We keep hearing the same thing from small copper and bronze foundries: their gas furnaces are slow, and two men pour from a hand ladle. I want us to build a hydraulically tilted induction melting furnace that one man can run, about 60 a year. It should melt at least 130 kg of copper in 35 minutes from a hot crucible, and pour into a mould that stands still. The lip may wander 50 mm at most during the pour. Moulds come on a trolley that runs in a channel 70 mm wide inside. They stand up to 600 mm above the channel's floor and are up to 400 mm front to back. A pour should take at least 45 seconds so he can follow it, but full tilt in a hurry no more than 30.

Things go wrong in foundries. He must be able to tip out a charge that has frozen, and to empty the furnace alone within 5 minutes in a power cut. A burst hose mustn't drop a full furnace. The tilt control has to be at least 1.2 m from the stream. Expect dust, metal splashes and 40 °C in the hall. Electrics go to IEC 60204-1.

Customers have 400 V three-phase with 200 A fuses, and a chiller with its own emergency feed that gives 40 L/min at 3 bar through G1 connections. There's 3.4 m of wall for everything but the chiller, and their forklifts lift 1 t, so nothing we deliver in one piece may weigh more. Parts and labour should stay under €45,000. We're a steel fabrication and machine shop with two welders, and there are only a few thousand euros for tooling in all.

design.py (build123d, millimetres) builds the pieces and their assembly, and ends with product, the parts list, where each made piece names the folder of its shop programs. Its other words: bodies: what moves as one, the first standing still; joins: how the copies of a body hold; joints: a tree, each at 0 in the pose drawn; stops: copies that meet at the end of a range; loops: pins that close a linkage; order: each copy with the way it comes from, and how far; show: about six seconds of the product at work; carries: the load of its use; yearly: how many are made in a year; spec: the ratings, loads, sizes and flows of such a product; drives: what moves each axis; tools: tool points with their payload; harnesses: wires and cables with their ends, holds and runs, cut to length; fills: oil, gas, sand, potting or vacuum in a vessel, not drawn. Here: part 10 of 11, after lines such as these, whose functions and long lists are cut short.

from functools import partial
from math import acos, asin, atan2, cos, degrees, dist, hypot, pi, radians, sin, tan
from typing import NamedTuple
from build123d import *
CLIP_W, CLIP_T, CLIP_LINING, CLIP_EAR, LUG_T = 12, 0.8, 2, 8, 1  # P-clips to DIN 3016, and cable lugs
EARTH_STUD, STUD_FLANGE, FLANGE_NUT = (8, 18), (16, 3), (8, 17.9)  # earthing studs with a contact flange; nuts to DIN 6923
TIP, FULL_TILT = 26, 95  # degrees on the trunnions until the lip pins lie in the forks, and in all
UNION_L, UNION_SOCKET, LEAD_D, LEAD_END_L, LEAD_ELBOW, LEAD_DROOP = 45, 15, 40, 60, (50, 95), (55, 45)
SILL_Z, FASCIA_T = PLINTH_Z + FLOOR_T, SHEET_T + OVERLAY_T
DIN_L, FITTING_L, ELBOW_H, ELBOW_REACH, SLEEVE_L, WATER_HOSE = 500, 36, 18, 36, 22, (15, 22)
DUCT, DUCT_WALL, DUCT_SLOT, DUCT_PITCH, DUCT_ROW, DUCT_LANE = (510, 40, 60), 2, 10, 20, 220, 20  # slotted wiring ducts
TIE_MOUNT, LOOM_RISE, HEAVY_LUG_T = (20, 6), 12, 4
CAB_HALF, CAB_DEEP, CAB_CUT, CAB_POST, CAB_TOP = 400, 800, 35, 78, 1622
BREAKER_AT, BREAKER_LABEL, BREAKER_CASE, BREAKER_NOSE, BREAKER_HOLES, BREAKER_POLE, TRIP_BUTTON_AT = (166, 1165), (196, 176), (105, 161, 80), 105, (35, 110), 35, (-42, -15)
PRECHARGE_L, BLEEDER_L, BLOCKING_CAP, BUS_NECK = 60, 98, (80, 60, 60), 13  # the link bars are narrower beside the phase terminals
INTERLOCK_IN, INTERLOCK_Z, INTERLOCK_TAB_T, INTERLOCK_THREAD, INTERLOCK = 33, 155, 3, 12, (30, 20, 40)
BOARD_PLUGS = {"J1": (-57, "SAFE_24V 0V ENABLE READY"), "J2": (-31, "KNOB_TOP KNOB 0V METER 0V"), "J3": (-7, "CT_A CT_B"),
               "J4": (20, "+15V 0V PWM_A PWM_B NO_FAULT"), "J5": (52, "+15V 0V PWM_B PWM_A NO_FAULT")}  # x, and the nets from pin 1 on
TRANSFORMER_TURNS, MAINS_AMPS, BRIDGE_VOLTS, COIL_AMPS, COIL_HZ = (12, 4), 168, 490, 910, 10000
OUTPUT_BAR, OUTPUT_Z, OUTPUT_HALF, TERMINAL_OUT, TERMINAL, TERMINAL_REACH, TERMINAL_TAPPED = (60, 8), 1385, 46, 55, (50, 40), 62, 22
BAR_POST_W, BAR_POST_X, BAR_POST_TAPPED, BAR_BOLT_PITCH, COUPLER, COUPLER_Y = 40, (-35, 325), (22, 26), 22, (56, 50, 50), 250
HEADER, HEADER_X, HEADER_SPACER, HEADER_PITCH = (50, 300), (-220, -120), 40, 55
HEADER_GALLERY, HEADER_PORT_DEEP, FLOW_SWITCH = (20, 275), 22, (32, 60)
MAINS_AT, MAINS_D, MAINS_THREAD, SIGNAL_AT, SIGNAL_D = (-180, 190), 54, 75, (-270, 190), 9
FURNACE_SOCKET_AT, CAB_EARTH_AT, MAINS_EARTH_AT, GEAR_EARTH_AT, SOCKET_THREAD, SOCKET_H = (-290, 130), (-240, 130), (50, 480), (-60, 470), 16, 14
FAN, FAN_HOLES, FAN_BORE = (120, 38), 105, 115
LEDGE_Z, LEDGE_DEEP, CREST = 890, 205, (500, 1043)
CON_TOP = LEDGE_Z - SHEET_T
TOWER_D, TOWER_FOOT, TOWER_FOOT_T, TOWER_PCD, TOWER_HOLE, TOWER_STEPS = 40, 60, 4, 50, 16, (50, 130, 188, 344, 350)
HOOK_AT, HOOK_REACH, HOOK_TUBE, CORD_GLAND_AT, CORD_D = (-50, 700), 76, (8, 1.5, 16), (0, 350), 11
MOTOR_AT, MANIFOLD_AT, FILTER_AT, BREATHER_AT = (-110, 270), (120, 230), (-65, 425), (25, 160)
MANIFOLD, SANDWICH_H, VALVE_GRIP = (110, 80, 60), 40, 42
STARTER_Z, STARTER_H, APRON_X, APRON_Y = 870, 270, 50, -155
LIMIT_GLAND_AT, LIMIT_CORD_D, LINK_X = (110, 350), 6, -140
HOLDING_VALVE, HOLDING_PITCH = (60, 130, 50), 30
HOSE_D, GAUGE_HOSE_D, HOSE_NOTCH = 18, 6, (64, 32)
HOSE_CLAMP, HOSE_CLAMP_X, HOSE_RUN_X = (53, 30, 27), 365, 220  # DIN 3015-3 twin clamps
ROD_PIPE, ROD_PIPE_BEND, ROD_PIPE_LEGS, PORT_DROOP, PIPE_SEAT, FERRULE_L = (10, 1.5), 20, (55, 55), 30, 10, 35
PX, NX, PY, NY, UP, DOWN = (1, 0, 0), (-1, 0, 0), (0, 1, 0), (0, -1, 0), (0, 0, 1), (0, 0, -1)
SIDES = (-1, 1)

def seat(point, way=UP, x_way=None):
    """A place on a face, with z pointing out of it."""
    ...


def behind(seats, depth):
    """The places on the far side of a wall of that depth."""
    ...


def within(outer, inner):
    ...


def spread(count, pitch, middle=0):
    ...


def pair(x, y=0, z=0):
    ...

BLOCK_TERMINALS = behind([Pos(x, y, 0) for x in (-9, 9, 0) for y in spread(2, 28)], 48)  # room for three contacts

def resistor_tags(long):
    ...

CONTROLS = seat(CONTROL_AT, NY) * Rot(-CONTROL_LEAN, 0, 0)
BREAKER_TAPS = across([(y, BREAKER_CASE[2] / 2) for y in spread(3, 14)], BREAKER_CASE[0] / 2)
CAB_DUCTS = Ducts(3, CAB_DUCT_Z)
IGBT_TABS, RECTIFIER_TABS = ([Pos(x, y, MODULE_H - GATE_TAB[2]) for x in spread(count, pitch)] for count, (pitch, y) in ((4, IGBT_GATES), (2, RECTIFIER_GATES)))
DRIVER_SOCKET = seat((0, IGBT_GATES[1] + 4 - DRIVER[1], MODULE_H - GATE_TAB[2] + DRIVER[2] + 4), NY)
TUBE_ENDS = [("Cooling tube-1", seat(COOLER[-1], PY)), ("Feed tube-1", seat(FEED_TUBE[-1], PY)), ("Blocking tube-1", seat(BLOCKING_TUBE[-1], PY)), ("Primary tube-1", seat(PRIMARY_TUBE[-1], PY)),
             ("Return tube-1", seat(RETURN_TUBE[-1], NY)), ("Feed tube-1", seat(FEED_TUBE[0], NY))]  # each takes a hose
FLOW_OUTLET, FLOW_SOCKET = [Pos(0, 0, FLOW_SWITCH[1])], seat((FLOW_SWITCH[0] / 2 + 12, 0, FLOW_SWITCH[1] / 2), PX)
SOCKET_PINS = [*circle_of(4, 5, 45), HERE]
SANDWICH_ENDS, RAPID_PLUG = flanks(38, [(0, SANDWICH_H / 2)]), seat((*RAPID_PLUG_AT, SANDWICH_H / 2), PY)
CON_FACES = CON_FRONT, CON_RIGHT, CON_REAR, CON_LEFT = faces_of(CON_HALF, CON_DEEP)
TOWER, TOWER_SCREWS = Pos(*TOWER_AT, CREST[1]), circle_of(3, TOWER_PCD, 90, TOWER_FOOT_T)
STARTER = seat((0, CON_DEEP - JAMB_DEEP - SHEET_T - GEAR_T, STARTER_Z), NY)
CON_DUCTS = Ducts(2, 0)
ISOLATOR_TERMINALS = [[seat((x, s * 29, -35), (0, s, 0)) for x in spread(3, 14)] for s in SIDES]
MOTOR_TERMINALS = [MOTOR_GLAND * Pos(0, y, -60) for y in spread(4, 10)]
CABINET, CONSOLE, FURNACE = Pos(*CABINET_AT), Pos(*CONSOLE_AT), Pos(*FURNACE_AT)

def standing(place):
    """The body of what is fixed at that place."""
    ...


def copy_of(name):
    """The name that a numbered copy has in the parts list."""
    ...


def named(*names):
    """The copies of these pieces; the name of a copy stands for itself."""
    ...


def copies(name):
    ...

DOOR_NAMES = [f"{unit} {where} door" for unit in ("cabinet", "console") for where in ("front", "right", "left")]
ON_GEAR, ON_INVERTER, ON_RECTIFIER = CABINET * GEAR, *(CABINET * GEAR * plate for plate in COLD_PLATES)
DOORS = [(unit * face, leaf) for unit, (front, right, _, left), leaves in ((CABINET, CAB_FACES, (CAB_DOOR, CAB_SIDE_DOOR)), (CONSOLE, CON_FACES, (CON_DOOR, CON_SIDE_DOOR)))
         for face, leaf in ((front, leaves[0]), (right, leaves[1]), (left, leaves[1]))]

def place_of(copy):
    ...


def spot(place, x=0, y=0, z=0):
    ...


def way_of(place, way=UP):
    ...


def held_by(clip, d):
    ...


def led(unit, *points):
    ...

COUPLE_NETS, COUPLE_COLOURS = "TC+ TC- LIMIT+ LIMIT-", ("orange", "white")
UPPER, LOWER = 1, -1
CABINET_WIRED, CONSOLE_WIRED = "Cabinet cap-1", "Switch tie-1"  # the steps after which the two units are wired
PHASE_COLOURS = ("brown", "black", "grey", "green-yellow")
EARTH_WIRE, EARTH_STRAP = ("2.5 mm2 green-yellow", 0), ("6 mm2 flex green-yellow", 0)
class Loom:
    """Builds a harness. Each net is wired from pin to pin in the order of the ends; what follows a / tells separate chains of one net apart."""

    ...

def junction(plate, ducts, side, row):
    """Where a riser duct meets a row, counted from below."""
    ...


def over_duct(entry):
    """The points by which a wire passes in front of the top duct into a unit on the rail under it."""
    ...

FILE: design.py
def control_feed_harness():
    """From the breaker's voltage taps to the control breaker: 1 m of sleeved wire outside the ducts (IEC 60204-1, 7.2.8).
    The orange ones come from the line side, so that release, interlocks and alarm work with the breaker open (5.3.5); the precharge's comes from the load side."""
    h = Loom("Control feed", CABINET_WIRED, ("6 mm2 600 V silicone orange", 1), T3=("6 mm2 600 V silicone black", 1))
    taps, poles = h.terminals("taps", "Breaker-1", BREAKER_TAPS, "T3 L2 L1"), h.row("Control breaker-1", UPPER, "L1 L2 T3")
    (x, _, z), (_, y, top) = h.at[h.tie("feed carrier")].position, h.at[taps].position
    h.run(taps, *led(CABINET, (x, y, top), (x, y, z)), "feed carrier", spot(ON_GEAR, x - 6, z, LOOM_RISE), h.tie("feed"),
          *led(ON_GEAR, (x - 2, 745, LOOM_RISE), (x - 2, 735, DUCT[2] + 30)), *over_duct(h.at[poles]), poles, cover="sleeve")
    return h.done()


def auxiliary_harness():
    """400 V and what lies at link potential, in the right half of the ducts."""
    gates = {f"{pin}{k}": (f"0.75 mm2 600 V {colour}", 0.3) for k in (1, 2, 3) for pin, colour in (("G", "yellow"), ("K", "red"))}
    h = Loom("Auxiliary", CABINET_WIRED, ("1.5 mm2 black", 1), **gates)
    top, gate_leads = h.fork(junction(ON_GEAR, CAB_DUCTS, 1, 2), UP), h.fork(spot(ON_RECTIFIER, 0, -100, 55), DOWN)
    for k, module in enumerate(named("Rectifier module"), 1):
        gate = h.terminals(f"gate {k}", module, RECTIFIER_TABS, f"G{k} K{k}", "spade 2.8")
        h.run(gate_leads, spot(h.at[gate], z=32), gate, cover="twisted")
    h.comb("Cabinet duct-2", top, h.row("Control breaker-1", LOWER, "F1 F2 F3"), h.row("Precharge contactor-1", LOWER, "- - - - - SOFT"))
    resistor = [h.terminals(f"resistor {k + 1}", "Precharge resistor-1", resistor_tags(PRECHARGE_L)[k:], net, "solder") for k, net in enumerate(("DIODE", "SOFT"))]
    h.comb("Cabinet duct-3", top, h.row("Cabinet earth terminals-1", UPPER, "PE"), (spot(ON_RECTIFIER, 5, -135, 55), gate_leads),
           h.row("Precharge contactor-1", UPPER, "- - - - - F3"), resistor[1], h.row("Firing module-1", UPPER, "G1 K1 G2 K2 G3 K3 DIODE"), resistor[0], h.row("Cabinet supply-1", UPPER, "F1 F2 PE"))
    return h.done()


LINK_NETS = "STOP1B STOP1C STOP2B STOP2C PERMIT_IN PERMIT GREEN AMBER RED HORN 0V PE"
FIELD_NETS = f"STOP1C STOP1D STOP2C STOP2D - - LEAK {COUPLE_NETS} PE"
WATER_NETS = "PRESSURE FLOW1 FLOW2 FLOW3"


def control_harness():
    """24 V: the units on the gear plate, and the loom to the control panel."""
    h = Loom("Control", CABINET_WIRED, ("0.5 mm2 blue", 0.1), **{"+24V": ("0.5 mm2 red", 3), "0V": ("0.5 mm2 white", 1), "PE": ("1.5 mm2 green-yellow", 0)},
             **dict.fromkeys(("PERMIT_IN", "PERMIT"), ("0.5 mm2 orange", 1.5)))
    top, middle = (h.fork(junction(ON_GEAR, CAB_DUCTS, -1, row), UP) for row in (2, 1))
    h.run(top, middle, **{"in": "Cabinet riser duct-1"})
    pulses = [" ".join(f"{net}/{ref}" for net in BOARD_PLUGS[ref][1].split()) for ref in ("J4", "J5")]
    drivers = [h.plug(copy, DRIVER_SOCKET, "pluggable 3.81 5", nets) for copy, nets in zip(named("Gate driver"), pulses)]
    drivers = [(spot(h.at[end], z=48), end) for end in drivers]
    h.comb("Cabinet duct-1", middle, h.row("Cabinet terminals-3", UPPER, "+24V - - - 0V - - " + WATER_NETS),
           field := h.row("Cabinet terminals-1", UPPER, FIELD_NETS), h.row("Cabinet terminals-2", UPPER, LINK_NETS[:-3]))
    h.comb("Cabinet duct-2", middle, outputs := h.row("PLC-1", LOWER, "- - - D+ D- SAFE_24V ENABLE PRECHARGE FIRE ARMED +24V GREEN AMBER RED HORN"),
           h.row("Safety relay-1", LOWER, "- 0V START SAFE_24V"), h.row("Leak monitor-1", LOWER, "SENSE LEAK PE SOUND"), h.board("J1", BOARD_PLUGS["J1"][1]),
           limiter := h.row("Temperature limiter-1", LOWER, "- LIMIT+ LIMIT-"),
           h.board("J2", "KNOB_TOP KNOB 0V/knob METER 0V/meter"), h.board("J3", BOARD_PLUGS["J3"][1]), h.row("Cabinet supply-1", LOWER, "+24V - 0V"), h.board("J4", pulses[0]), h.board("J5", pulses[1]),
           h.row("Firing module-1", LOWER, "- - SAFE_24V 0V FIRE CHARGED"), h.row("Precharge contactor-1", LOWER, "PRECHARGE 0V"))
    h.comb("Cabinet duct-3", top, drivers[0], h.row("PLC-1", UPPER, "- - +24V 0V - START STOP HOLD HOT READY SAFE_24V CHARGED LEAKING " + WATER_NETS), drivers[1],
           h.row("Safety relay-1", UPPER, "+24V STOP1A STOP1D - STOP2A STOP2D"), h.row("Leak monitor-1", UPPER, "+24V 0V LEAKING ARMED"), h.row("Temperature limiter-1", UPPER, "+24V 0V SOUND RELEASE"))
    panel, (x, _, z) = CABINET * CONTROLS, h.at[h.tie("carrier 1")].position
    h.run(top, *led(ON_GEAR, (-275, 720, DUCT_LANE), (-289, 750, LOOM_RISE)), h.tie("gear"), spot(ON_GEAR, -289, z, LOOM_RISE), "carrier 1", h.tie("carrier 2"),
          *led(CABINET, (x, 45, z), (-200, 45, 1070), (-200, 14, 1120)), h.tie("fascia"), *led(CABINET, (-200, 14, 1200), (-200, 48, 1250)), spot(panel, -200, -57, -14),
          h.tie("knob"), *led(panel, (-20, -57, -14), (0, -28, -14)), h.tie("buttons"), h.tie("stop"), cover="spiral")
    h.run("fascia", h.tie("trip", 8), spot(CABINET, 60, 14, BREAKER_AT[1]), h.plug("Breaker-1", seat((-BREAKER_CASE[0] / 2, 0, 60), NX), "lead", "RELEASE 0V"), cover="twisted")
    h.run("fascia", *led(CABINET, (-175, 60, 1200), (BAR_POST_X[0], 150, 1255)), h.plug("Leak coupler-1", seat((0, -COUPLER[1] / 2, COUPLER[2] / 2), NY), "lead", "SENSE"))
    h.run("fascia", *led(CABINET, (-225, 60, 1200), (-225, 150, 1245), (-225, 285, 1245)), h.plug("Current transformer-1", seat((0, -30, 15), NY), "lead", "CT_A CT_B"), cover="twisted")
    for mount, aside, end in (
            ("knob", (-150, -57), h.rear("Potentiometer-1", 28, "KNOB_TOP KNOB 0V/knob", "solder")), ("knob", (-135, -57), h.rear("Touch panel-1", 39, "+24V 0V D+ D-")),
            ("buttons", (35, -22), h.button("Start button block-1", "+24V START GREEN 0V")), ("buttons", (35, -34), h.button("Hold button block-1", "+24V HOLD AMBER 0V")),
            ("buttons", (20, 20), h.rear("Ammeter-1", 80, "+24V 0V METER 0V/meter")), ("stop", (155, -22), h.button("Stop button block-1", "+24V STOP RED 0V")),
            ("stop", (155, -34), h.button("Emergency stop block-1", "STOP1A STOP1B STOP2A STOP2B PERMIT_IN PERMIT")), ("stop", (140, 20), h.rear("Temperature controller-1", 84, "+24V 0V HOT TC+ TC-"))):
        back = h.at[end] * Pos(0, 0, 30)
        h.run(mount, spot(panel, *aside, (panel.inverse() * back).position.Z), spot(back), end)
    h.run("buttons", *led(panel, (-5, 0, -20), (-5, 150, -20)), spot(CABINET, 0, 110, CAB_TOP - LOOM_RISE), h.tie("roof", 8),
          h.plug("Fan frame-1", seat((0, FAN[0] / 2 - 0.5, LOOM_RISE), PY), "lead", "+24V 0V"), cover="twisted")
    h.cable("2x0.22 screened cable", 3.5, outputs, "Touch panel-1", "D+ D-", ("white", "brown"), 0.05)
    h.cable("2x0.22 thermocouple cable", 3.5, field, "Temperature controller-1", "TC+ TC-", COUPLE_COLOURS, 0.001)
    h.cable("2x0.22 thermocouple cable", 3.5, field, limiter, "LIMIT+ LIMIT-", COUPLE_COLOURS, 0.001)
    return h.done()


def field_harness():
    """On the cabinet's floor: water switches, door switches, the furnace's socket, and the gear plate's earth."""
    h = Loom("Field", CABINET_WIRED, ("0.5 mm2 blue", 0.1))
    low, row = SILL_Z + LOOM_RISE, h.row("Cabinet terminals-1", LOWER, FIELD_NETS)
    h.run(row, [*spot(h.at[row])[:2], low], h.tie("floor"), h.tie("water"))
    h.run("floor", spot(CABINET, -15, GEAR_EARTH_AT[1], low), h.stud("earth", "Gear earth stud-1", PX, "PE"))
    riser = spot(h.at[h.tie("header")])[:2]
    h.run("water", spot(CABINET, 0, riser[1], low), [*riser, low], "header")
    water = h.row("Cabinet terminals-3", LOWER, "+24V/0 +24V/1 +24V/2 +24V/3 0V/1 0V/2 0V/3 " + WATER_NETS)  # neighbouring terminals of one net are bridged
    h.run(water, [*spot(h.at[water])[:2], low], spot(CABINET, 0, 350, low), "floor")
    pressure = h.plug("Water pressure switch-1", Pos(0, 0, 82), "M12 4", "+24V/0 - - PRESSURE")
    over = spot(h.at[pressure], z=75)
    h.run("header", [*riser, over[2]], over, pressure)
    h.cable("4x0.34 sensor cable", 5.2, water, pressure, "+24V/0 PRESSURE", ("brown", "black"), 0.1)
    for k, copy in enumerate(named("Water flow switch"), 1):
        before = spot(h.at[h.plug(copy, FLOW_SOCKET, "M12 4", f"+24V/{k} - 0V/{k} FLOW{k}")], z=85)
        level = before[2] + 36 + 8 * k
        h.run("header", [*riser, level], [*before[:2], level], before, copy)
        h.cable("4x0.34 sensor cable", 5.2, water, copy, f"+24V/{k} 0V/{k} FLOW{k}", ("brown", "blue", "black"), 0.1)
    socket = h.terminals("socket", "Furnace socket-1", behind(SOCKET_PINS, 10), "LEAK " + COUPLE_NETS, "solder")
    h.run("water", spot(CABINET, 0, 720, low), h.tie("socket tie"), spot(h.at[socket], z=70), socket)
    h.cable("4x0.22 thermocouple cable", 4.5, row, socket, COUPLE_NETS, 2 * COUPLE_COLOURS, 0.001)
    chain = ("STOP{}C", "DOOR{}A", "DOOR{}B", "STOP{}D")  # both channels pass each door
    switches = [h.rear(copy, INTERLOCK_TAB_T + INTERLOCK[2], " ".join(net.format(n) for n in (1, 2) for net in chain[k:k + 2]), pitch=6) for k, copy in enumerate(named("Door switch"))]
    h.run("floor", spot(CABINET, 80, 400, low), h.tie("front", 9), *led(CABINET, (80, 220, low), (240, 220, low)), h.tie("doors", 9), cover="sleeve")
    h.run("floor", h.tie("left", 9), spot(CABINET, -290, 420, low), h.tie("left door", 9), cover="sleeve")
    for mount, switch in zip(("doors", "doors", "left door"), switches):
        h.run(mount, spot(h.at[switch], z=25), switch)
    return h.done()


ON_STARTER, ON_HOOK = CONSOLE * STARTER, CONSOLE * CON_RIGHT * Pos(*HOOK_AT)
VALVE_NETS = "- - - RAISE LIMITED LIMITED/valve 0V/raise 0V/lower 0V/rapid LOWER RAPID"  # neighbouring terminals of one net are bridged


def hank(wide, high, d, layers):
    """The points of a cord that hangs coiled on the hook; its turns lie so far from the door."""
    top = (HOOK_TUBE[0] + d) / 2 + 1
    turn = [(28, top - 14, 0), (0, top, 0), (-28, top - 14, 0), (-wide, -high, 0), (0, 20 - 2 * high, d / 2), (wide, -high, d)]
    return [spot(ON_HOOK, x, y, out + z) for out in layers for x, y, z in turn][:-3]


def console_power_harness():
    h = Loom("Console power", CONSOLE_WIRED, ("1.5 mm2 black", 2.8), **{f"L{k}": (f"2.5 mm2 {colour}", 2.8) for k, colour in enumerate(PHASE_COLOURS[:3], 1)})
    top, riser = h.fork(junction(ON_STARTER, CON_DUCTS, 1, 1), UP), place_of("Console riser duct-2")
    plug, jacket = h.plug("Plug-1", seat((0, 0, 30), DOWN), "lead", "L1 L2 L3 PE"), h.strip("cord jacket", "console", spot(riser, -60, -11, LOOM_RISE), UP, "L1 L2 L3 PE")
    h.cable("4x2.5 rubber cable", CORD_D, plug, jacket, "L1 L2 L3 PE", PHASE_COLOURS, 2.8)
    inlet = place_of("Cord gland-1")
    h.hang(h.gland("Cord gland-1"), 2050, spot(inlet, z=70), spot(ON_HOOK, 80, -200, 20), *hank(80, 145, CORD_D, (7, 18, 29)), plug)
    h.hang("Cord gland-1", 240, spot(inlet, z=-55), h.tie("cord"), 390, h.tie("riser"))
    h.run("riser", jacket, top, **{"in": "Console riser duct-2"})
    line_side, load_side = (h.terminals(name, "Isolator body-1", seats, nets) for name, seats, nets in zip(("line", "load"), ISOLATOR_TERMINALS[::-1], ("L1 L2 L3", "T1 T2 T3")))
    switch = place_of("Isolator body-1")
    h.comb("Console duct-2", top, h.row("Console earth terminals-1", UPPER, "PE PE/supply"), h.row("Motor breaker-1", UPPER, "T1 T2 T3"),
           (*led(switch, (60, 50, -45), (60, -55, -35), (0, -55, -35)), load_side), h.row("Pump contactor-1", UPPER, "- - - F1 F2 F3"), (spot(switch, 0, 55, -35), line_side),
           h.row("Console supply-1", UPPER, "F1 F2 PE/supply"))
    motor = h.terminals("motor", "Pump motor-1", MOTOR_TERMINALS, "U V W PE/motor")
    jacket = h.strip("motor jacket", "console", spot(ON_STARTER, 140, -165, 40), UP, "U V W PE/motor")
    h.comb("Console duct-1", top, earth := h.row("Console earth terminals-1", LOWER, "PE/motor PE/frame"), h.row("Motor breaker-1", LOWER, "F1 F2 F3"),
           jacket, h.row("Pump contactor-1", LOWER, "- - - U V W"))
    h.run(earth, *led(place_of("Console duct-1"), (220, 10, 19), (180, 10, 9), (-180, 10, 9), (-220, 10, 19), (-220, 28, 19)), h.stud("frame", "Console earth stud-1", DOWN, "PE/frame"), **{"in": copy_of("Console duct-1")})
    h.cable("4x1.5 cable", 8, jacket, motor, "U V W PE/motor", PHASE_COLOURS, 2.6)
    h.hang(jacket, 590, spot(h.at[jacket], z=-70), *led(CONSOLE, (40, 440, 560), (0, 330, 550), (10, 220, 550)), h.gland("Motor gland-1"), 65, motor)
    return h.done()


def console_control_harness():
    """24 V: pump start and stop, joystick, emergency stop and light tower."""
    h = Loom("Console control", CONSOLE_WIRED, ("0.5 mm2 blue", 1.5))
    top = h.fork(junction(ON_STARTER, CON_DUCTS, -1, 1), UP)
    h.comb("Console duct-1", top, h.row("Console supply-1", LOWER, "PERMIT_IN - 0V/console"), h.row("Pump contactor-1", LOWER, "RUN 0V/console HELD"))
    h.comb("Console duct-2", top, h.row("Console terminals-1", UPPER, LINK_NETS[:-3]), h.row("Console terminals-2", UPPER, "- - - RAISE - - 0V/console - - LOWER RAPID"), h.row("Pump contactor-1", UPPER, "RUN/lamp - RUN"))
    h.run(top, crest := h.fork(spot(ON_STARTER, -275, 142, DUCT_LANE), UP))
    h.run(crest, spot(CONSOLE * TOWER, z=-18), h.plug("Tower lamps-1", seat((0, 0, TOWER_STEPS[2]), DOWN), "lead", "GREEN AMBER RED HORN 0V"))
    h.run(crest, *led(CONSOLE, (-255, 540, 1025), (-230, 495, 1025)), h.tie("desk"), spot(CONSOLE, -200, LEDGE_DEEP, CON_TOP - LOOM_RISE), h.tie("ledge"), cover="spiral")
    stick = [("ledge", h.terminals(net.lower(), "Joystick block-1", BLOCK_TERMINALS[2 * k:], "RUN " + net)) for k, net in enumerate(("RAISE", "LOWER", "RAPID"))]
    for mount, block in (("desk", h.button("Stop button block-2", "CLEAR HELD")), ("desk", h.button("Start button block-2", "HELD RUN RUN/lamp 0V/console")),
                         *stick, ("ledge", h.button("Emergency stop block-2", "STOP1B STOP1C STOP2B STOP2C PERMIT CLEAR"))):
        back = h.at[block] * Pos(0, 0, 25)
        x, y, _ = (back.inverse() * h.at[mount]).position
        h.run(mount, spot(back, 0.8 * x, 0.8 * y), spot(back), block)
    return h.done()


def valve_harness():
    """The solenoids of tilt valve and throttle valve, and the limit switch in series with the one that raises."""
    h = Loom("Valves", CONSOLE_WIRED, None)
    row = h.row("Console terminals-2", LOWER, VALVE_NETS)
    h.run(row, *led(ON_STARTER, (-60, -75, 35), (-60, APRON_Y, 35), (0, APRON_Y, LOOM_RISE)), h.tie("valves"), h.tie("hinge", 9))
    h.run("valves", *led(ON_STARTER, (115, APRON_Y, LOOM_RISE), (118, APRON_Y, 120)), split := h.fork(spot(ON_STARTER, MANIFOLD_AT[0], APRON_Y, 230), NY), cover="spiral")
    for s, nets in zip(SIDES, ("LIMITED/valve 0V/raise", "LOWER 0V/lower")):
        solenoid = h.terminals(f"solenoid {'ab'[s > 0]}", "Tilt valve-1", [Pos(55 * s, y, 83.5) for y in spread(2, 4)], nets, "screw")
        h.run(split, spot(h.at[solenoid], z=60), solenoid)
        h.cable("2x0.75 cable", 5.4, row, solenoid, nets, ("brown", "blue"), 1.25)
    rapid = h.terminals("solenoid c", "Throttle valve-1", within([RAPID_PLUG], pair(2)), "RAPID 0V/rapid", "screw")
    h.run(split, spot(Pos(0, 0, 70) * h.at[rapid], z=60), spot(h.at[rapid], z=60), rapid)
    h.cable("2x0.75 cable", 5.4, row, rapid, "RAPID 0V/rapid", ("brown", "blue"), 0.75)
    switch, inlet = h.plug("Limit switch-1", seat((0, 0, 30), DOWN), "lead", "RAISE LIMITED"), place_of("Limit gland-1")
    h.hang("hinge", 402, h.tie("limit"), 145, spot(inlet, z=-40), h.gland("Limit gland-1"), 1090, spot(inlet, z=55), spot(ON_HOOK, 110, -150, 42),
           *hank(100, 165, LIMIT_CORD_D, (39,)), *led(ON_HOOK, (-100, -165, 40), (-20, -300, 45)), switch)
    h.cable("2x0.75 rubber cable", LIMIT_CORD_D, row, switch, "RAISE LIMITED", ("brown", "blue"), 1.25)
    return h.done()


def link_harness():
    """From cabinet to console; its loop on the floor pays out as the console is rolled away."""
    h = Loom("Link", None, ("0.5 mm2 black", 0.2), PE=("0.5 mm2 green-yellow", 0), **dict.fromkeys(("PERMIT_IN", "PERMIT"), ("0.5 mm2 black", 1.5)))
    low, row = SILL_Z + LOOM_RISE, h.row("Cabinet terminals-2", LOWER, LINK_NETS)
    first, last = h.strip("cabinet jacket", "frame", spot(CABINET, 220, 370, low), NY, LINK_NETS), h.strip("console jacket", "console", spot(ON_STARTER, LINK_X, APRON_Y, 35), UP, LINK_NETS)
    h.run(row, [*spot(h.at[row])[:2], low], first)
    h.hang(first, 50, h.tie("link"), 105, h.tie("link middle"), 105, h.tie("link gland"), 228, h.gland("Signal gland-1"))
    h.hang("Signal gland-1", 2300, *led(CABINET, (300, 950, 120), (420, 1200, 30), (520, 1560, 5), (700, 1560, 5), (700, 1200, 30), (650, 750, 30)),
           h.hold("sill", held_by("Link clip-1", SIGNAL_D)), 655, spot(CONSOLE, -180, 540, 200), last)
    h.run(last, spot(ON_STARTER, LINK_X, -80, 35), h.row("Console terminals-1", LOWER, LINK_NETS))
    h.cable("12x0.5 cable", SIGNAL_D, first, last, LINK_NETS, ["black"] * 11 + ["green-yellow"], 0.2)
    return h.done()


# ---------------------------------------------------------------- earth straps of the doors, the desk plate, the output panel, the gear plate and the tail hood
def earth_straps():
    for k, (face, leaf) in enumerate(DOORS, 1):
        h = Loom(DOOR_NAMES[k - 1].capitalize() + " strap", "Hinge pin-2" if standing(face) == "frame" else CONSOLE_WIRED, None, PE=EARTH_STRAP)
        floor, door = h.stud("floor", f"Floor bond stud-{k}", way_of(face, (-leaf.hand, 0, 0)), "PE"), h.stud("door", f"Door bond stud-{k}", DOWN, "PE")
        h.hang(floor, 280, door)
        yield h.done()
    h = Loom("Desk plate strap", CONSOLE_WIRED, None, PE=EARTH_STRAP)
    plate, top = (h.stud(name, f"Console earth stud-{k}", NX, "PE") for k, name in enumerate(("plate", "top"), 2))
    h.hang(top, 140, plate)
    yield h.done()
    h = Loom("Output panel strap", CABINET_WIRED, None, PE=EARTH_STRAP)
    h.hang(h.stud("carrier", "Output earth stud-1", PX, "PE"), 170, h.stud("panel", "Output earth stud-2", DOWN, "PE"))
    yield h.done()
    h = Loom("Gear plate strap", CABINET_WIRED, None, PE=("50 mm2 flex green-yellow", 0))
    plate, floor = (h.ring(name, f"Gear earth stud-{k}", EARTH_STUD[0], -STUD_FLANGE[1], out, "PE", mm2=50) for name, k, out in (("plate", 3, DOWN), ("floor", 2, PX)))
    h.run(plate, [spot(h.at[plate])[0], spot(h.at[floor])[1], SILL_Z + LOOM_RISE], floor)
    yield h.done()
    h = Loom("Hood strap", None, None, PE=("16 mm2 flex green-yellow", 0))
    hood, skid = h.ring("hood", "Hood earth nut-2", EARTH_STUD[0], LUG_T, PX, "PE", on=copy_of("Hood earth bolt-1")), h.stud("skid", "Body earth stud-2", NX, "PE")
    h.run(hood, spot(h.at[hood], z=45), spot(Pos(0, 4, 0) * h.at[skid], z=45), skid)
    yield h.done()


OIL_HOSE, GAUGE_HOSE = {"kind": "black hydraulic hose DN 10, EN 857 1SC", "d": HOSE_D}, {"kind": "black test hose DN 3", "d": GAUGE_HOSE_D}
COOLING_HOSE, COIL_HOSE = ({"kind": f"blue non-conductive EPDM water hose DN {bore}", "d": d} for bore, d in zip((10, 16), WATER_HOSE))
FURNACE_LEAD = {"kind": "water-cooled lead 120 mm2 in black EPDM hose", "d": LEAD_D, "amps": COIL_AMPS}
TAIL_MOUTH, ELBOW_MOUTH = Pos(0, 0, FITTING_L), seat((ELBOW_REACH, 0, ELBOW_H), PX)


def mouth(copy, local=TAIL_MOUTH):
    place = place_of(copy) * local
    return copy, {"on": copy_of(copy), "by": "fitting", "at": spot(place), "out": way_of(place)}


def clamped(copy, side):
    """One side of a twin clamp."""
    place = place_of(copy)
    return copy, {"by": copy_of(copy), "at": spot(place, side * HOLDING_PITCH / 2, 0, HOSE_CLAMP[2] / 2), "along": way_of(place, PY)}


def hose(name, kind, after, *stops, **more):
    """From one mouth to the other, by clamps, the free lengths between them, and the points that it is led through."""
    first, *holds, last = (stop for stop in stops if isinstance(stop, tuple))
    return {"name": name, **({"after": copy_of(after)} if after else {}), "ends": dict((first, last)), "holds": dict(holds),
            "runs": [{"via": [stop[0] if isinstance(stop, tuple) else stop for stop in stops], **more}], "cables": [{**kind, "from": first[0], "to": last[0]}]}

def power_pack_hoses():
    """The loops of the two hoses to the stand lie on the floor, and pay out as the console is rolled away."""
    yield hose("Pump hose", OIL_HOSE, "Breather-1", mouth("Pump check valve-1"), 235, mouth("Manifold nipple-1"))
    yield hose("Return hose", OIL_HOSE, "Breather-1", mouth("Manifold nipple-2"), 175, mouth("Filter nipple-1"))
    yield hose("Hand pump hose", GAUGE_HOSE, "Breather-1", mouth("Gauge line nipple-1"), 205, *led(CONSOLE, (117, 100, 453), (155, 52, 453)), mouth("Gauge line nipple-3"))
    yield hose("Gauge hose", GAUGE_HOSE, CONSOLE_WIRED, mouth("Gauge line nipple-4"), 420, *led(CONSOLE, (315, 145, 540), (285, 95, 700)), mouth("Gauge line nipple-2"))
    for k, (s, name) in enumerate(zip(SIDES, ("Raise hose", "Lower hose")), 1):
        x, down = (MANIFOLD_AT[0] + s * half for half in (MANIFOLD[0] / 2 + ELBOW_H, HOLDING_PITCH / 2))
        yield hose(name, OIL_HOSE, None, mouth(f"Manifold elbow-{k}", ELBOW_MOUTH), 670, *led(CONSOLE, (x, 420, 485), (x, 535, 410), (down, 515, 200)), clamped("Console hose clamp-1", s),
                   1900, *led(CONSOLE, (down - 30, 900, 30), (60 + 20 * s, 1300, 10), (-100, 1480 + 20 * s, 10), (-260 - 20 * s, 1300, 10), (-120 - 20 * s, 980 + 30 * s, 60), (150, 915 + 30 * s, 130)),
                   mouth(f"Holding valve nipple-{k}"))


def cylinder_hoses():
    """The holding valve's front gallery feeds both cap ends, its rear one both rod ends; fire sleeves keep splashes off."""
    for name, s, lane, nipple, lengths in (("Left cap", -1, -1, 3, [350]), ("Right cap", 1, -1, 4, [400, 442, 350]), ("Left rod", -1, 1, 5, [405]), ("Right rod", 1, 1, 6, [395, 442, 395])):
        k = 1 + (s > 0)
        clamps = [clamped(f"Stand hose clamp-{n}", lane) for n in (3, 4) if s > 0] + [clamped(f"Stand hose clamp-{k}", s * lane)]
        to_cap = [200, mouth(f"Cylinder elbow-{k}", ELBOW_MOUTH)]
        to_rod = [688, *led(FURNACE, (s * 400, 550, 240), (s * 402, 450, 420), (s * 400, 390, 590)), mouth(f"Hose ferrule-{k}", Pos(0, 0, FERRULE_L - PIPE_SEAT))]
        yield hose(name + " hose", OIL_HOSE, None, mouth(f"Holding valve nipple-{nipple}"), *sum(zip(lengths, clamps), ()), *(to_rod if lane > 0 else to_cap),
                   cover="dark red sleeve" if lane > 0 else "sleeve")


def water_hoses():
    """Three branches between the headers: the cold plates, the blocking bar and the primary; the capacitor bar, the secondary, the return bar and the feed bar; the leads with the coil.
    The first two pass about 10 L/min each at 2 bar, and warm by 5 K. At least 400 of hose lies between any two potentials."""
    elbows = [mouth(copy, ELBOW_MOUTH) for copy in named("Cold plate elbow")]
    level = elbows[0][1]["at"][2]
    yield hose("Rectifier hose", COOLING_HOSE, CABINET_WIRED, mouth("Header hose tail-1"), 950, *led(CABINET, (-170, 545, 400), (180, 490, 690), (240, 380, level)), elbows[3])
    yield hose("Cold plate hose", COOLING_HOSE, CABINET_WIRED, elbows[2], 640, *led(CABINET, (185, 360, level), (0, 450, level), (-185, 360, level)), elbows[1])
    tubes, clips = [mouth(*end) for end in TUBE_ENDS], [(clip, held_by(clip, WATER_HOSE[0])) for clip in named("Cooler hose clip")]
    yield hose("Inverter hose", COOLING_HOSE, CABINET_WIRED, elbows[0], 570, *led(CABINET, (-240, 360, level), (-250, 590, level + 60)), clips[2], 520, *led(CABINET, (-275, 690, 1230), (-310, 675, 1385)), tubes[2])
    yield hose("Primary hose", COOLING_HOSE, CABINET_WIRED, tubes[3], 530, *led(CABINET, (-265, 675, 1385), (-215, 690, 1230)), clips[3], 805, *led(CABINET, (-195, 570, 720), (-135, 490, 450)), mouth("Header hose tail-3"))
    yield hose("Bar hose", COOLING_HOSE, CABINET_WIRED, tubes[4], 470, *led(CABINET, (200, 185, 1425), (70, 260, 1455)), tubes[5])
    for k, (way, x, coil) in enumerate(zip(("supply", "return"), HEADER_X, named("Coil hose clip"))):
        yield hose(f"Cooler {way} hose", COOLING_HOSE, CABINET_WIRED, mouth(f"Header hose tail-{2 * k + 2}"), 835 - k * FLOW_SWITCH[1], *led(CABINET, (x + 40, 605, 550)), clips[k],
                   (520, 640)[k], *led(CABINET, (clips[k][1]["at"][0], 735, tubes[k][1]["at"][2] - 70)), tubes[k])
        clip, terminal = held_by(coil, WATER_HOSE[1]), mouth(f"Terminal elbow-{k + 1}", ELBOW_MOUTH)
        _, y, z = terminal[1]["at"]
        yield hose(f"Coil {way} hose", COIL_HOSE, "Terminal elbow-2", mouth(f"Coil hose tail-{k + 1}"), 910 - k * FLOW_SWITCH[1], *led(CABINET, (x + 170, 680, 600)), (coil, clip),
                   (860, 815)[k], *led(CABINET, (clip["at"][0], 655, z - 110), (clip["at"][0], 550, z - 10), (clip["at"][0] + 30, y + 50, z - 5), (340, y, z)), terminal)


def furnace_leads():
    """Stranded copper in water hose; the loop on the floor pays out as the body tilts."""
    for k, z in enumerate(spread(2, 2 * TERMINAL_REACH, OUTPUT_Z)):
        yield hose(f"Furnace lead {k + 1}", FURNACE_LEAD, "Cabinet lead end-2", mouth(f"Cabinet lead end-{k + 1}", Pos(0, 0, LEAD_END_L)), 4400 + 200 * k,
                   *led(CABINET, (455, 700, z), (430, 900 + 60 * k, z - 150), (330, 980 + 70 * k, z - 600), (380, 1100 + 70 * k, 200), (620 - 30 * k, 1450 + 60 * k, 20), (900 - 20 * k, 1760 + 60 * k, 20)),
                   *led(FURNACE, (-740 + 20 * k, 1860 + 60 * k, 20), (-570 + 65 * k, 1600 + 30 * k, 20), (-545 + 25 * k, 1160 + 60 * k, 200 + 25 * k)),
                   mouth(f"Furnace lead end-{k + 1}", seat((LEAD_ELBOW[1], 0, LEAD_ELBOW[0]), PX)))


if __name__ == "__main__":
    assembly = Compound(children=[
        *copies("Side rail"),  # Side rail
        *copies("Tube cap"),  # Tube cap
        *copies("Cross member"),  # Cross member
        *copies("Inner rail"),  # Inner rail
        *copies("Base brace"),  # Base brace
        *copies("Sole plate"),  # Sole plate
        *copies("Upright front"),  # Upright front
        *copies("Upright back"),  # Upright back
        *copies("Upright outer plate"),  # Upright outer plate
        *copies("Upright inner plate"),  # Upright inner plate
        *copies("Upright head"),  # Upright head
        *copies("Tie bar"),  # Tie bar
        *copies("Saddle"),  # Saddle
        *copies("Rest beam"),  # Rest beam
        *copies("Rest leg"),  # Rest leg
        *copies("Buffer strip"),  # Buffer strip
        *copies("Buffer"),  # Buffer
        *copies("Cylinder lug"),  # Cylinder lug
        *copies("Mould track"),  # Mould track
        *copies("Track bolt"),  # Track bolt
        *copies("Mould track nut"),  # Mould track nut
        *copies("Fork plate"),  # Fork plate
        *copies("Fork"),  # Fork
        *copies("Fork plate dowel"),  # Fork plate dowel
        *copies("Fork screw"),  # Fork screw
        *copies("Fork plate screw"),  # Fork plate screw
        *copies("Pivot bush"),  # Pivot bush
        *copies("Arm cheek"),  # Arm cheek
        *copies("Arm bridge"),  # Arm bridge
        *copies("Pivot pin"),  # Pivot pin
        *copies("Pin keeper"),  # Pin keeper
        *copies("Grease nipple"),  # Grease nipple
        *copies("Pin cap"),  # Pin cap
        *copies("Pin cap screw"),  # Pin cap screw
        *copies("Rod eye washer"),  # Rod eye washer
        *copies("Lift link"),  # Lift link
        *copies("Cylinder barrel"),  # Cylinder barrel
        *copies("Cylinder rod"),  # Cylinder rod
        *copies("Guard plate"),  # Guard plate
        *copies("Guard top rim"),  # Guard top rim
        *copies("Guard front rim"),  # Guard front rim
        *copies("Guard spacer"),  # Guard spacer
        *copies("Guard tab"),  # Guard tab
        *copies("Socket screw M8"),  # Socket screw M8
        *copies("Side wall"),  # Side wall
        *copies("Body floor"),  # Body floor
        *copies("Skid"),  # Skid
        *copies("Cable bracket"),  # Cable bracket
        *copies("Floor rib"),  # Floor rib
        *copies("Wall rib"),  # Wall rib
        *copies("Left pivot cheek"),  # Left pivot cheek
        *copies("Right pivot cheek"),  # Right pivot cheek
        *copies("Countersunk screw"),  # Countersunk screw
        *copies("Cheek bolt"),  # Cheek bolt
        *copies("Lip pin"),  # Lip pin
        *copies("Long countersunk screw"),  # Long countersunk screw
        *copies("Lip roller"),  # Lip roller
        *copies("Lip cap"),  # Lip cap
        *copies("Trunnion"),  # Trunnion
        *copies("Trunnion roller"),  # Trunnion roller
        *copies("Trunnion cap"),  # Trunnion cap
        *copies("Trunnion cap screw"),  # Trunnion cap screw
        *copies("Lift pad"),  # Lift pad
        *copies("Lift pin"),  # Lift pin
        *copies("Socket screw M10"),  # Socket screw M10
        *copies("Corner post"),  # Corner post
        *copies("Body sill"),  # Body sill
        *copies("Deck ledge"),  # Deck ledge
        *copies("Yoke stay"),  # Yoke stay
        *copies("Floor shield"),  # Floor shield
        *copies("Floor board"),  # Floor board
        *copies("Hearth"),  # Hearth
        *copies("Leak probe"),  # Leak probe
        *copies("Probe bush"),  # Probe bush
        *copies("Leak probe nut"),  # Leak probe nut
        *copies("Probe toothed washer"),  # Probe toothed washer
        *copies("Thermocouple"),  # Thermocouple
        *copies("Earth stud"),  # Earth stud
        *copies("Earth nut"),  # Earth nut
        *copies("Cable clip"),  # Cable clip
        *copies("Enclosure screw"),  # Enclosure screw
        *copies("Induction coil"),  # Induction coil
        *copies("Coil end turns"),  # Coil end turns
        *copies("Coil end cap"),  # Coil end cap
        *copies("Lower coil tail"),  # Lower coil tail
        *copies("Upper coil tail"),  # Upper coil tail
        *copies("Coil union"),  # Coil union
        *copies("Furnace lead end"),  # Furnace lead end
        *copies("Coil stud"),  # Coil stud
        *copies("Rear coil post"),  # Rear coil post
        *copies("Front coil post"),  # Front coil post
        *copies("Brass flange nut"),  # Brass flange nut
        *copies("Yoke pad"),  # Yoke pad
        *copies("Yoke"),  # Yoke
        *copies("Yoke clamp"),  # Yoke clamp
        *copies("Yoke jack screw"),  # Yoke jack screw
        *copies("Stainless nut M12"),  # Stainless nut M12
        *copies("Coil grout"),  # Coil grout
        *copies("Slip layer"),  # Slip layer
        *copies("Backup lining"),  # Backup lining
        *copies("Crucible"),  # Crucible
        *copies("Cap felt"),  # Cap felt
        *copies("Top collar"),  # Top collar
        *copies("Top cap"),  # Top cap
        *copies("Front panel"),  # Front panel
        *copies("Rear panel"),  # Rear panel
        *copies("Panel screw"),  # Panel screw
        *copies("Deck"),  # Deck
        *copies("Spout deck"),  # Spout deck
        *copies("Deck tie"),  # Deck tie
        *copies("Mouth ring half"),  # Mouth ring half
        *copies("Mouth ring screw"),  # Mouth ring screw
        *copies("Left splash guard"),  # Left splash guard
        *copies("Right splash guard"),  # Right splash guard
        *copies("Spout plate"),  # Spout plate
        *copies("Spout"),  # Spout
        *copies("Spout joint"),  # Spout joint
        *copies("Spout bracket"),  # Spout bracket
        *copies("Spout bracket bolt"),  # Spout bracket bolt
        *copies("Brass bolt"),  # Brass bolt
        *copies("Spout nut"),  # Spout nut
        *copies("Spout clamp screw"),  # Spout clamp screw
        *copies("Lead board"),  # Lead board
        *copies("Lead board screw"),  # Lead board screw
        *copies("Lead clamp"),  # Lead clamp
        *copies("Lead cover"),  # Lead cover
        *copies("Lead gate"),  # Lead gate
        *copies("Long cover screw"),  # Long cover screw
        *copies("Lead clamp screw"),  # Lead clamp screw
        *copies("Lead clamp nut"),  # Lead clamp nut
        *copies("Tail hood"),  # Tail hood
        *copies("Hood end"),  # Hood end
        *copies("Slotted hood end"),  # Slotted hood end
        *copies("Plate bolt"),  # Plate bolt
        *copies("Cabinet floor"),  # Cabinet floor
        *copies("Cabinet post"),  # Cabinet post
        *copies("Cabinet sill"),  # Cabinet sill
        *copies("Gland plate"),  # Gland plate
        *copies("Cabinet middle rail"),  # Cabinet middle rail
        *copies("Cabinet top rail"),  # Cabinet top rail
        *copies("Fascia"),  # Fascia
        *copies("Control recess"),  # Control recess
        *copies("Clinch nut M4"),  # Clinch nut M4
        *copies("Recess cheek"),  # Recess cheek
        *copies("Carrier"),  # Carrier
        *copies("Hose rail"),  # Hose rail
        *copies("Cabinet roof"),  # Cabinet roof
        *copies("Cabinet cap"),  # Cabinet cap
        *copies("Clinch nut M5"),  # Clinch nut M5
        *copies("Cap spacer"),  # Cap spacer
        *copies("Cabinet door"),  # Cabinet door
        *copies("Cabinet side door"),  # Cabinet side door
        *copies("Cabinet side panel"),  # Cabinet side panel
        *copies("Cabinet back"),  # Cabinet back
        *copies("Output panel"),  # Output panel
        *copies("Output board"),  # Output board
        *copies("Output box"),  # Output box
        *copies("Output cover"),  # Output cover
        *copies("Terminal shield"),  # Terminal shield
        *copies("Cover screw"),  # Cover screw
        *copies("Control plate"),  # Control plate
        *copies("Control overlay"),  # Control overlay
        *copies("Touch panel"),  # Touch panel
        *copies("Touch screen"),  # Touch screen
        *copies("Touch panel clip"),  # Touch panel clip
        *copies("Ammeter"),  # Ammeter
        *copies("Ammeter window"),  # Ammeter window
        *copies("Ammeter clip"),  # Ammeter clip
        *copies("Temperature controller"),  # Temperature controller
        *copies("Temperature window"),  # Temperature window
        *copies("Temperature clip"),  # Temperature clip
        *copies("Potentiometer"),  # Potentiometer
        *copies("Potentiometer nut"),  # Potentiometer nut
        *copies("Power knob"),  # Power knob
        *copies("Breaker overlay"),  # Breaker overlay
        *copies("Breaker stud"),  # Breaker stud
        *copies("Breaker plate"),  # Breaker plate
        *copies("Breaker"),  # Breaker
        *copies("Breaker toggle"),  # Breaker toggle
        *copies("Breaker shroud"),  # Breaker shroud
        *copies("Gear plate"),  # Gear plate
        *copies("Gear plate shim"),  # Gear plate shim
        *copies("Self-locking nut"),  # Self-locking nut
        *copies("Clinch nut M6"),  # Clinch nut M6
        *copies("Cold plate spacer"),  # Cold plate spacer
        *copies("Inverter cold plate"),  # Inverter cold plate
        *copies("Rectifier cold plate"),  # Rectifier cold plate
        *copies("Socket screw M6"),  # Socket screw M6
        *copies("Port plug"),  # Port plug
        *copies("Cold plate elbow"),  # Cold plate elbow
        *copies("IGBT module"),  # IGBT module
        *copies("Rectifier module"),  # Rectifier module
        *copies("Module and terminal screw"),  # Module and terminal screw
        *copies("Flag support"),  # Flag support
        *copies("Long socket screw M6"),  # Long socket screw M6
        *copies("Bridge flag"),  # Bridge flag
        *copies("Sprung terminal screw"),  # Sprung terminal screw
        *copies("Bridge lug"),  # Bridge lug
        *copies("Flag bolt"),  # Flag bolt
        *copies("Gate driver"),  # Gate driver
        *copies("Link capacitor"),  # Link capacitor
        *copies("Minus link bar"),  # Minus link bar
        *copies("Plus link bar"),  # Plus link bar
        *copies("Snubber"),  # Snubber
        *copies("Cover pillar"),  # Cover pillar
        *copies("Touch cover"),  # Touch cover
        *copies("Precharge resistor"),  # Precharge resistor
        *copies("Bleeder resistor"),  # Bleeder resistor
        *copies("Board spacer"),  # Board spacer
        *copies("Control board"),  # Control board
        *copies("Board screw"),  # Board screw
        *copies("DIN rail"),  # DIN rail
        *copies("PLC"),  # PLC
        *copies("Safety relay"),  # Safety relay
        *copies("Leak monitor"),  # Leak monitor
        *copies("Temperature limiter"),  # Temperature limiter
        *copies("Cabinet supply"),  # Cabinet supply
        *copies("Firing module"),  # Firing module
        *copies("Contactor"),  # Contactor
        *copies("Control breaker"),  # Control breaker
        *copies("Earth terminals"),  # Earth terminals
        *copies("Terminal row"),  # Terminal row
        *copies("Wiring duct"),  # Wiring duct
        *copies("Wiring duct lid"),  # Wiring duct lid
        *copies("Cabinet riser duct"),  # Cabinet riser duct
        *copies("Cabinet riser duct lid"),  # Cabinet riser duct lid
        *copies("Mains clip"),  # Mains clip
        *copies("Tie mount"),  # Tie mount
        *copies("Interlock tab"),  # Interlock tab
        *copies("Door switch"),  # Door switch
        *copies("Door switch nut"),  # Door switch nut
        *copies("Shelf"),  # Shelf
        *copies("Foot bolt"),  # Foot bolt
        *copies("Tail gland"),  # Tail gland
        *copies("Core half"),  # Core half
        *copies("Winding former"),  # Winding former
        *copies("Primary winding"),  # Primary winding
        *copies("Winding barrier"),  # Winding barrier
        *copies("Secondary winding"),  # Secondary winding
        *copies("Core clamp"),  # Core clamp
        *copies("Core tie"),  # Core tie
        *copies("Return bar"),  # Return bar
        *copies("Capacitor bar"),  # Capacitor bar
        *copies("Cooling tube"),  # Cooling tube
        *copies("Tube sleeve"),  # Tube sleeve
        *copies("Feed bar"),  # Feed bar
        *copies("Return tube"),  # Return tube
        *copies("Feed tube"),  # Feed tube
        *copies("Blocking bar"),  # Blocking bar
        *copies("Primary bar"),  # Primary bar
        *copies("Blocking tube"),  # Blocking tube
        *copies("Primary tube"),  # Primary tube
        *copies("Blocking capacitor"),  # Blocking capacitor
        *copies("Bar post"),  # Bar post
        *copies("Leak coupler"),  # Leak coupler
        *copies("Brass screw"),  # Brass screw
        *copies("Tank capacitor"),  # Tank capacitor
        *copies("Tank capacitor screw"),  # Tank capacitor screw
        *copies("Current transformer"),  # Current transformer
        *copies("Output terminal"),  # Output terminal
        *copies("Lead nipple"),  # Lead nipple
        *copies("Cabinet lead end"),  # Cabinet lead end
        *copies("Terminal elbow"),  # Terminal elbow
        *copies("Header spacer"),  # Header spacer
        *copies("Water header"),  # Water header
        *copies("Block screw"),  # Block screw
        *copies("Header hose tail"),  # Header hose tail
        *copies("Coil hose tail"),  # Coil hose tail
        *copies("Cooler hose clip"),  # Cooler hose clip
        *copies("Coil hose clip"),  # Coil hose clip
        *copies("Hose grommet"),  # Hose grommet
        *copies("Water pressure switch"),  # Water pressure switch
        *copies("Water flow switch"),  # Water flow switch
        *copies("Header plug"),  # Header plug
        *copies("Mains gland"),  # Mains gland
        *copies("Mains gland nut"),  # Mains gland nut
        *copies("Signal gland"),  # Signal gland
        *copies("Gland nut"),  # Gland nut
        *copies("Furnace socket"),  # Furnace socket
        *copies("Furnace socket nut"),  # Furnace socket nut
        *copies("Mains earth lug"),  # Mains earth lug
        *copies("Mains earth toothed washer"),  # Mains earth toothed washer
        *copies("Nut M10"),  # Nut M10
        *copies("Fan frame"),  # Fan frame
        *copies("Fan rotor"),  # Fan rotor
        *copies("Console floor"),  # Console floor
        *copies("Console front post"),  # Console front post
        *copies("Console rear post"),  # Console rear post
        *copies("Console sill"),  # Console sill
        *copies("Console side sill"),  # Console side sill
        *copies("Console head rail"),  # Console head rail
        *copies("Console side rail"),  # Console side rail
        *copies("Desk top"),  # Desk top
        *copies("Desk cheek"),  # Desk cheek
        *copies("Starter plate"),  # Starter plate
        *copies("Gauge socket"),  # Gauge socket
        *copies("Console door"),  # Console door
        *copies("Console right door"),  # Console right door
        *copies("Console left door"),  # Console left door
        *copies("Console back"),  # Console back
        *copies("Desk plate"),  # Desk plate
        *copies("Desk overlay"),  # Desk overlay
        *copies("Isolator plate"),  # Isolator plate
        *copies("Isolator knob"),  # Isolator knob
        *copies("Isolator body"),  # Isolator body
        *copies("Joystick bezel"),  # Joystick bezel
        *copies("Joystick"),  # Joystick
        *copies("Joystick block"),  # Joystick block
        *copies("Oil gauge"),  # Oil gauge
        *copies("Oil gauge dial"),  # Oil gauge dial
        *copies("Oil gauge pointer"),  # Oil gauge pointer
        *copies("Tower base"),  # Tower base
        *copies("Tower lamps"),  # Tower lamps
        *copies("Tower cap"),  # Tower cap
        *copies("Cord hook"),  # Cord hook
        *copies("Cord gland"),  # Cord gland
        *copies("Limit gland"),  # Limit gland
        *copies("Limit gland nut"),  # Limit gland nut
        *copies("Link clip"),  # Link clip
        *copies("Sill and rail nut"),  # Sill and rail nut
        *copies("Hose clamp"),  # Hose clamp
        *copies("Plug nut"),  # Plug nut
        *copies("Plug"),  # Plug
        *copies("Limit switch"),  # Limit switch
        *copies("Limit switch head"),  # Limit switch head
        *copies("Limit switch lever"),  # Limit switch lever
        *copies("Switch tie"),  # Switch tie
        *copies("Console supply"),  # Console supply
        *copies("Motor breaker"),  # Motor breaker
        *copies("Console riser duct"),  # Console riser duct
        *copies("Console riser duct lid"),  # Console riser duct lid
        *copies("Tank wrap"),  # Tank wrap
        *copies("Tank end"),  # Tank end
        *copies("Tank baffle"),  # Tank baffle
        *copies("Tank foot"),  # Tank foot
        *copies("Tank rim"),  # Tank rim
        *copies("Drain boss"),  # Drain boss
        *copies("Level glass"),  # Level glass
        *copies("Tank gasket"),  # Tank gasket
        *copies("Tank lid"),  # Tank lid
        *copies("Lifting eye"),  # Lifting eye
        *copies("Pump motor"),  # Pump motor
        *copies("Motor box lid"),  # Motor box lid
        *copies("Motor gland"),  # Motor gland
        *copies("Motor shaft"),  # Motor shaft
        *copies("Bell housing"),  # Bell housing
        *copies("Pump coupling"),  # Pump coupling
        *copies("Gear pump"),  # Gear pump
        *copies("Pump shaft"),  # Pump shaft
        *copies("Motor bolt"),  # Motor bolt
        *copies("Suction elbow"),  # Suction elbow
        *copies("Strainer"),  # Strainer
        *copies("Pump check valve"),  # Pump check valve
        *copies("Manifold"),  # Manifold
        *copies("Manifold screw"),  # Manifold screw
        *copies("Oil nipple"),  # Oil nipple
        *copies("Manifold elbow"),  # Manifold elbow
        *copies("Gauge line nipple"),  # Gauge line nipple
        *copies("Hand pump"),  # Hand pump
        *copies("Hand pump lever"),  # Hand pump lever
        *copies("Relief valve"),  # Relief valve
        *copies("Throttle valve"),  # Throttle valve
        *copies("Tilt valve"),  # Tilt valve
        *copies("Valve screw"),  # Valve screw
        *copies("Return filter"),  # Return filter
        *copies("Breather"),  # Breather
        *copies("Hinge pin"),  # Hinge pin
        *copies("Hinge washer"),  # Hinge washer
        *copies("Door bumper"),  # Door bumper
        *copies("Latch housing"),  # Latch housing
        *copies("Latch clip"),  # Latch clip
        *copies("Latch handle"),  # Latch handle
        *copies("Latch cam"),  # Latch cam
        *copies("Panel tab"),  # Panel tab
        *copies("Castor pad"),  # Castor pad
        *copies("Cabinet castor fork"),  # Cabinet castor fork
        *copies("Cabinet castor wheel"),  # Cabinet castor wheel
        *copies("Console castor fork"),  # Console castor fork
        *copies("Console castor wheel"),  # Console castor wheel
        *copies("Castor and cover screw"),  # Castor and cover screw
        *copies("Start button bezel"),  # Start button bezel
        *copies("Start button"),  # Start button
        *copies("Start button block"),  # Start button block
        *copies("Stop button bezel"),  # Stop button bezel
        *copies("Stop button"),  # Stop button
        *copies("Stop button block"),  # Stop button block
        *copies("Hold button bezel"),  # Hold button bezel
        *copies("Hold button"),  # Hold button
        *copies("Hold button block"),  # Hold button block
        *copies("Emergency stop bezel"),  # Emergency stop bezel
        *copies("Emergency stop"),  # Emergency stop
        *copies("Emergency stop block"),  # Emergency stop block
        *copies("Valve pedestal"),  # Valve pedestal
        *copies("Holding valve"),  # Holding valve
        *copies("Valve cover spacer"),  # Valve cover spacer
        *copies("Valve cover"),  # Valve cover
        *copies("Cylinder elbow"),  # Cylinder elbow
        *copies("Pipe coupling"),  # Pipe coupling
        *copies("Rod pipe"),  # Rod pipe
        *copies("Hose ferrule"),  # Hose ferrule
    ])


def tilt(seconds, tip, pour, **others):
    return {"move": {"tip": tip, "pour": pour, **others}, "seconds": seconds}


POUR = FULL_TILT - TIP
product = {
    "name": "Hydraulic tilting induction melting furnace, 110 kW",
    "yearly": 60,
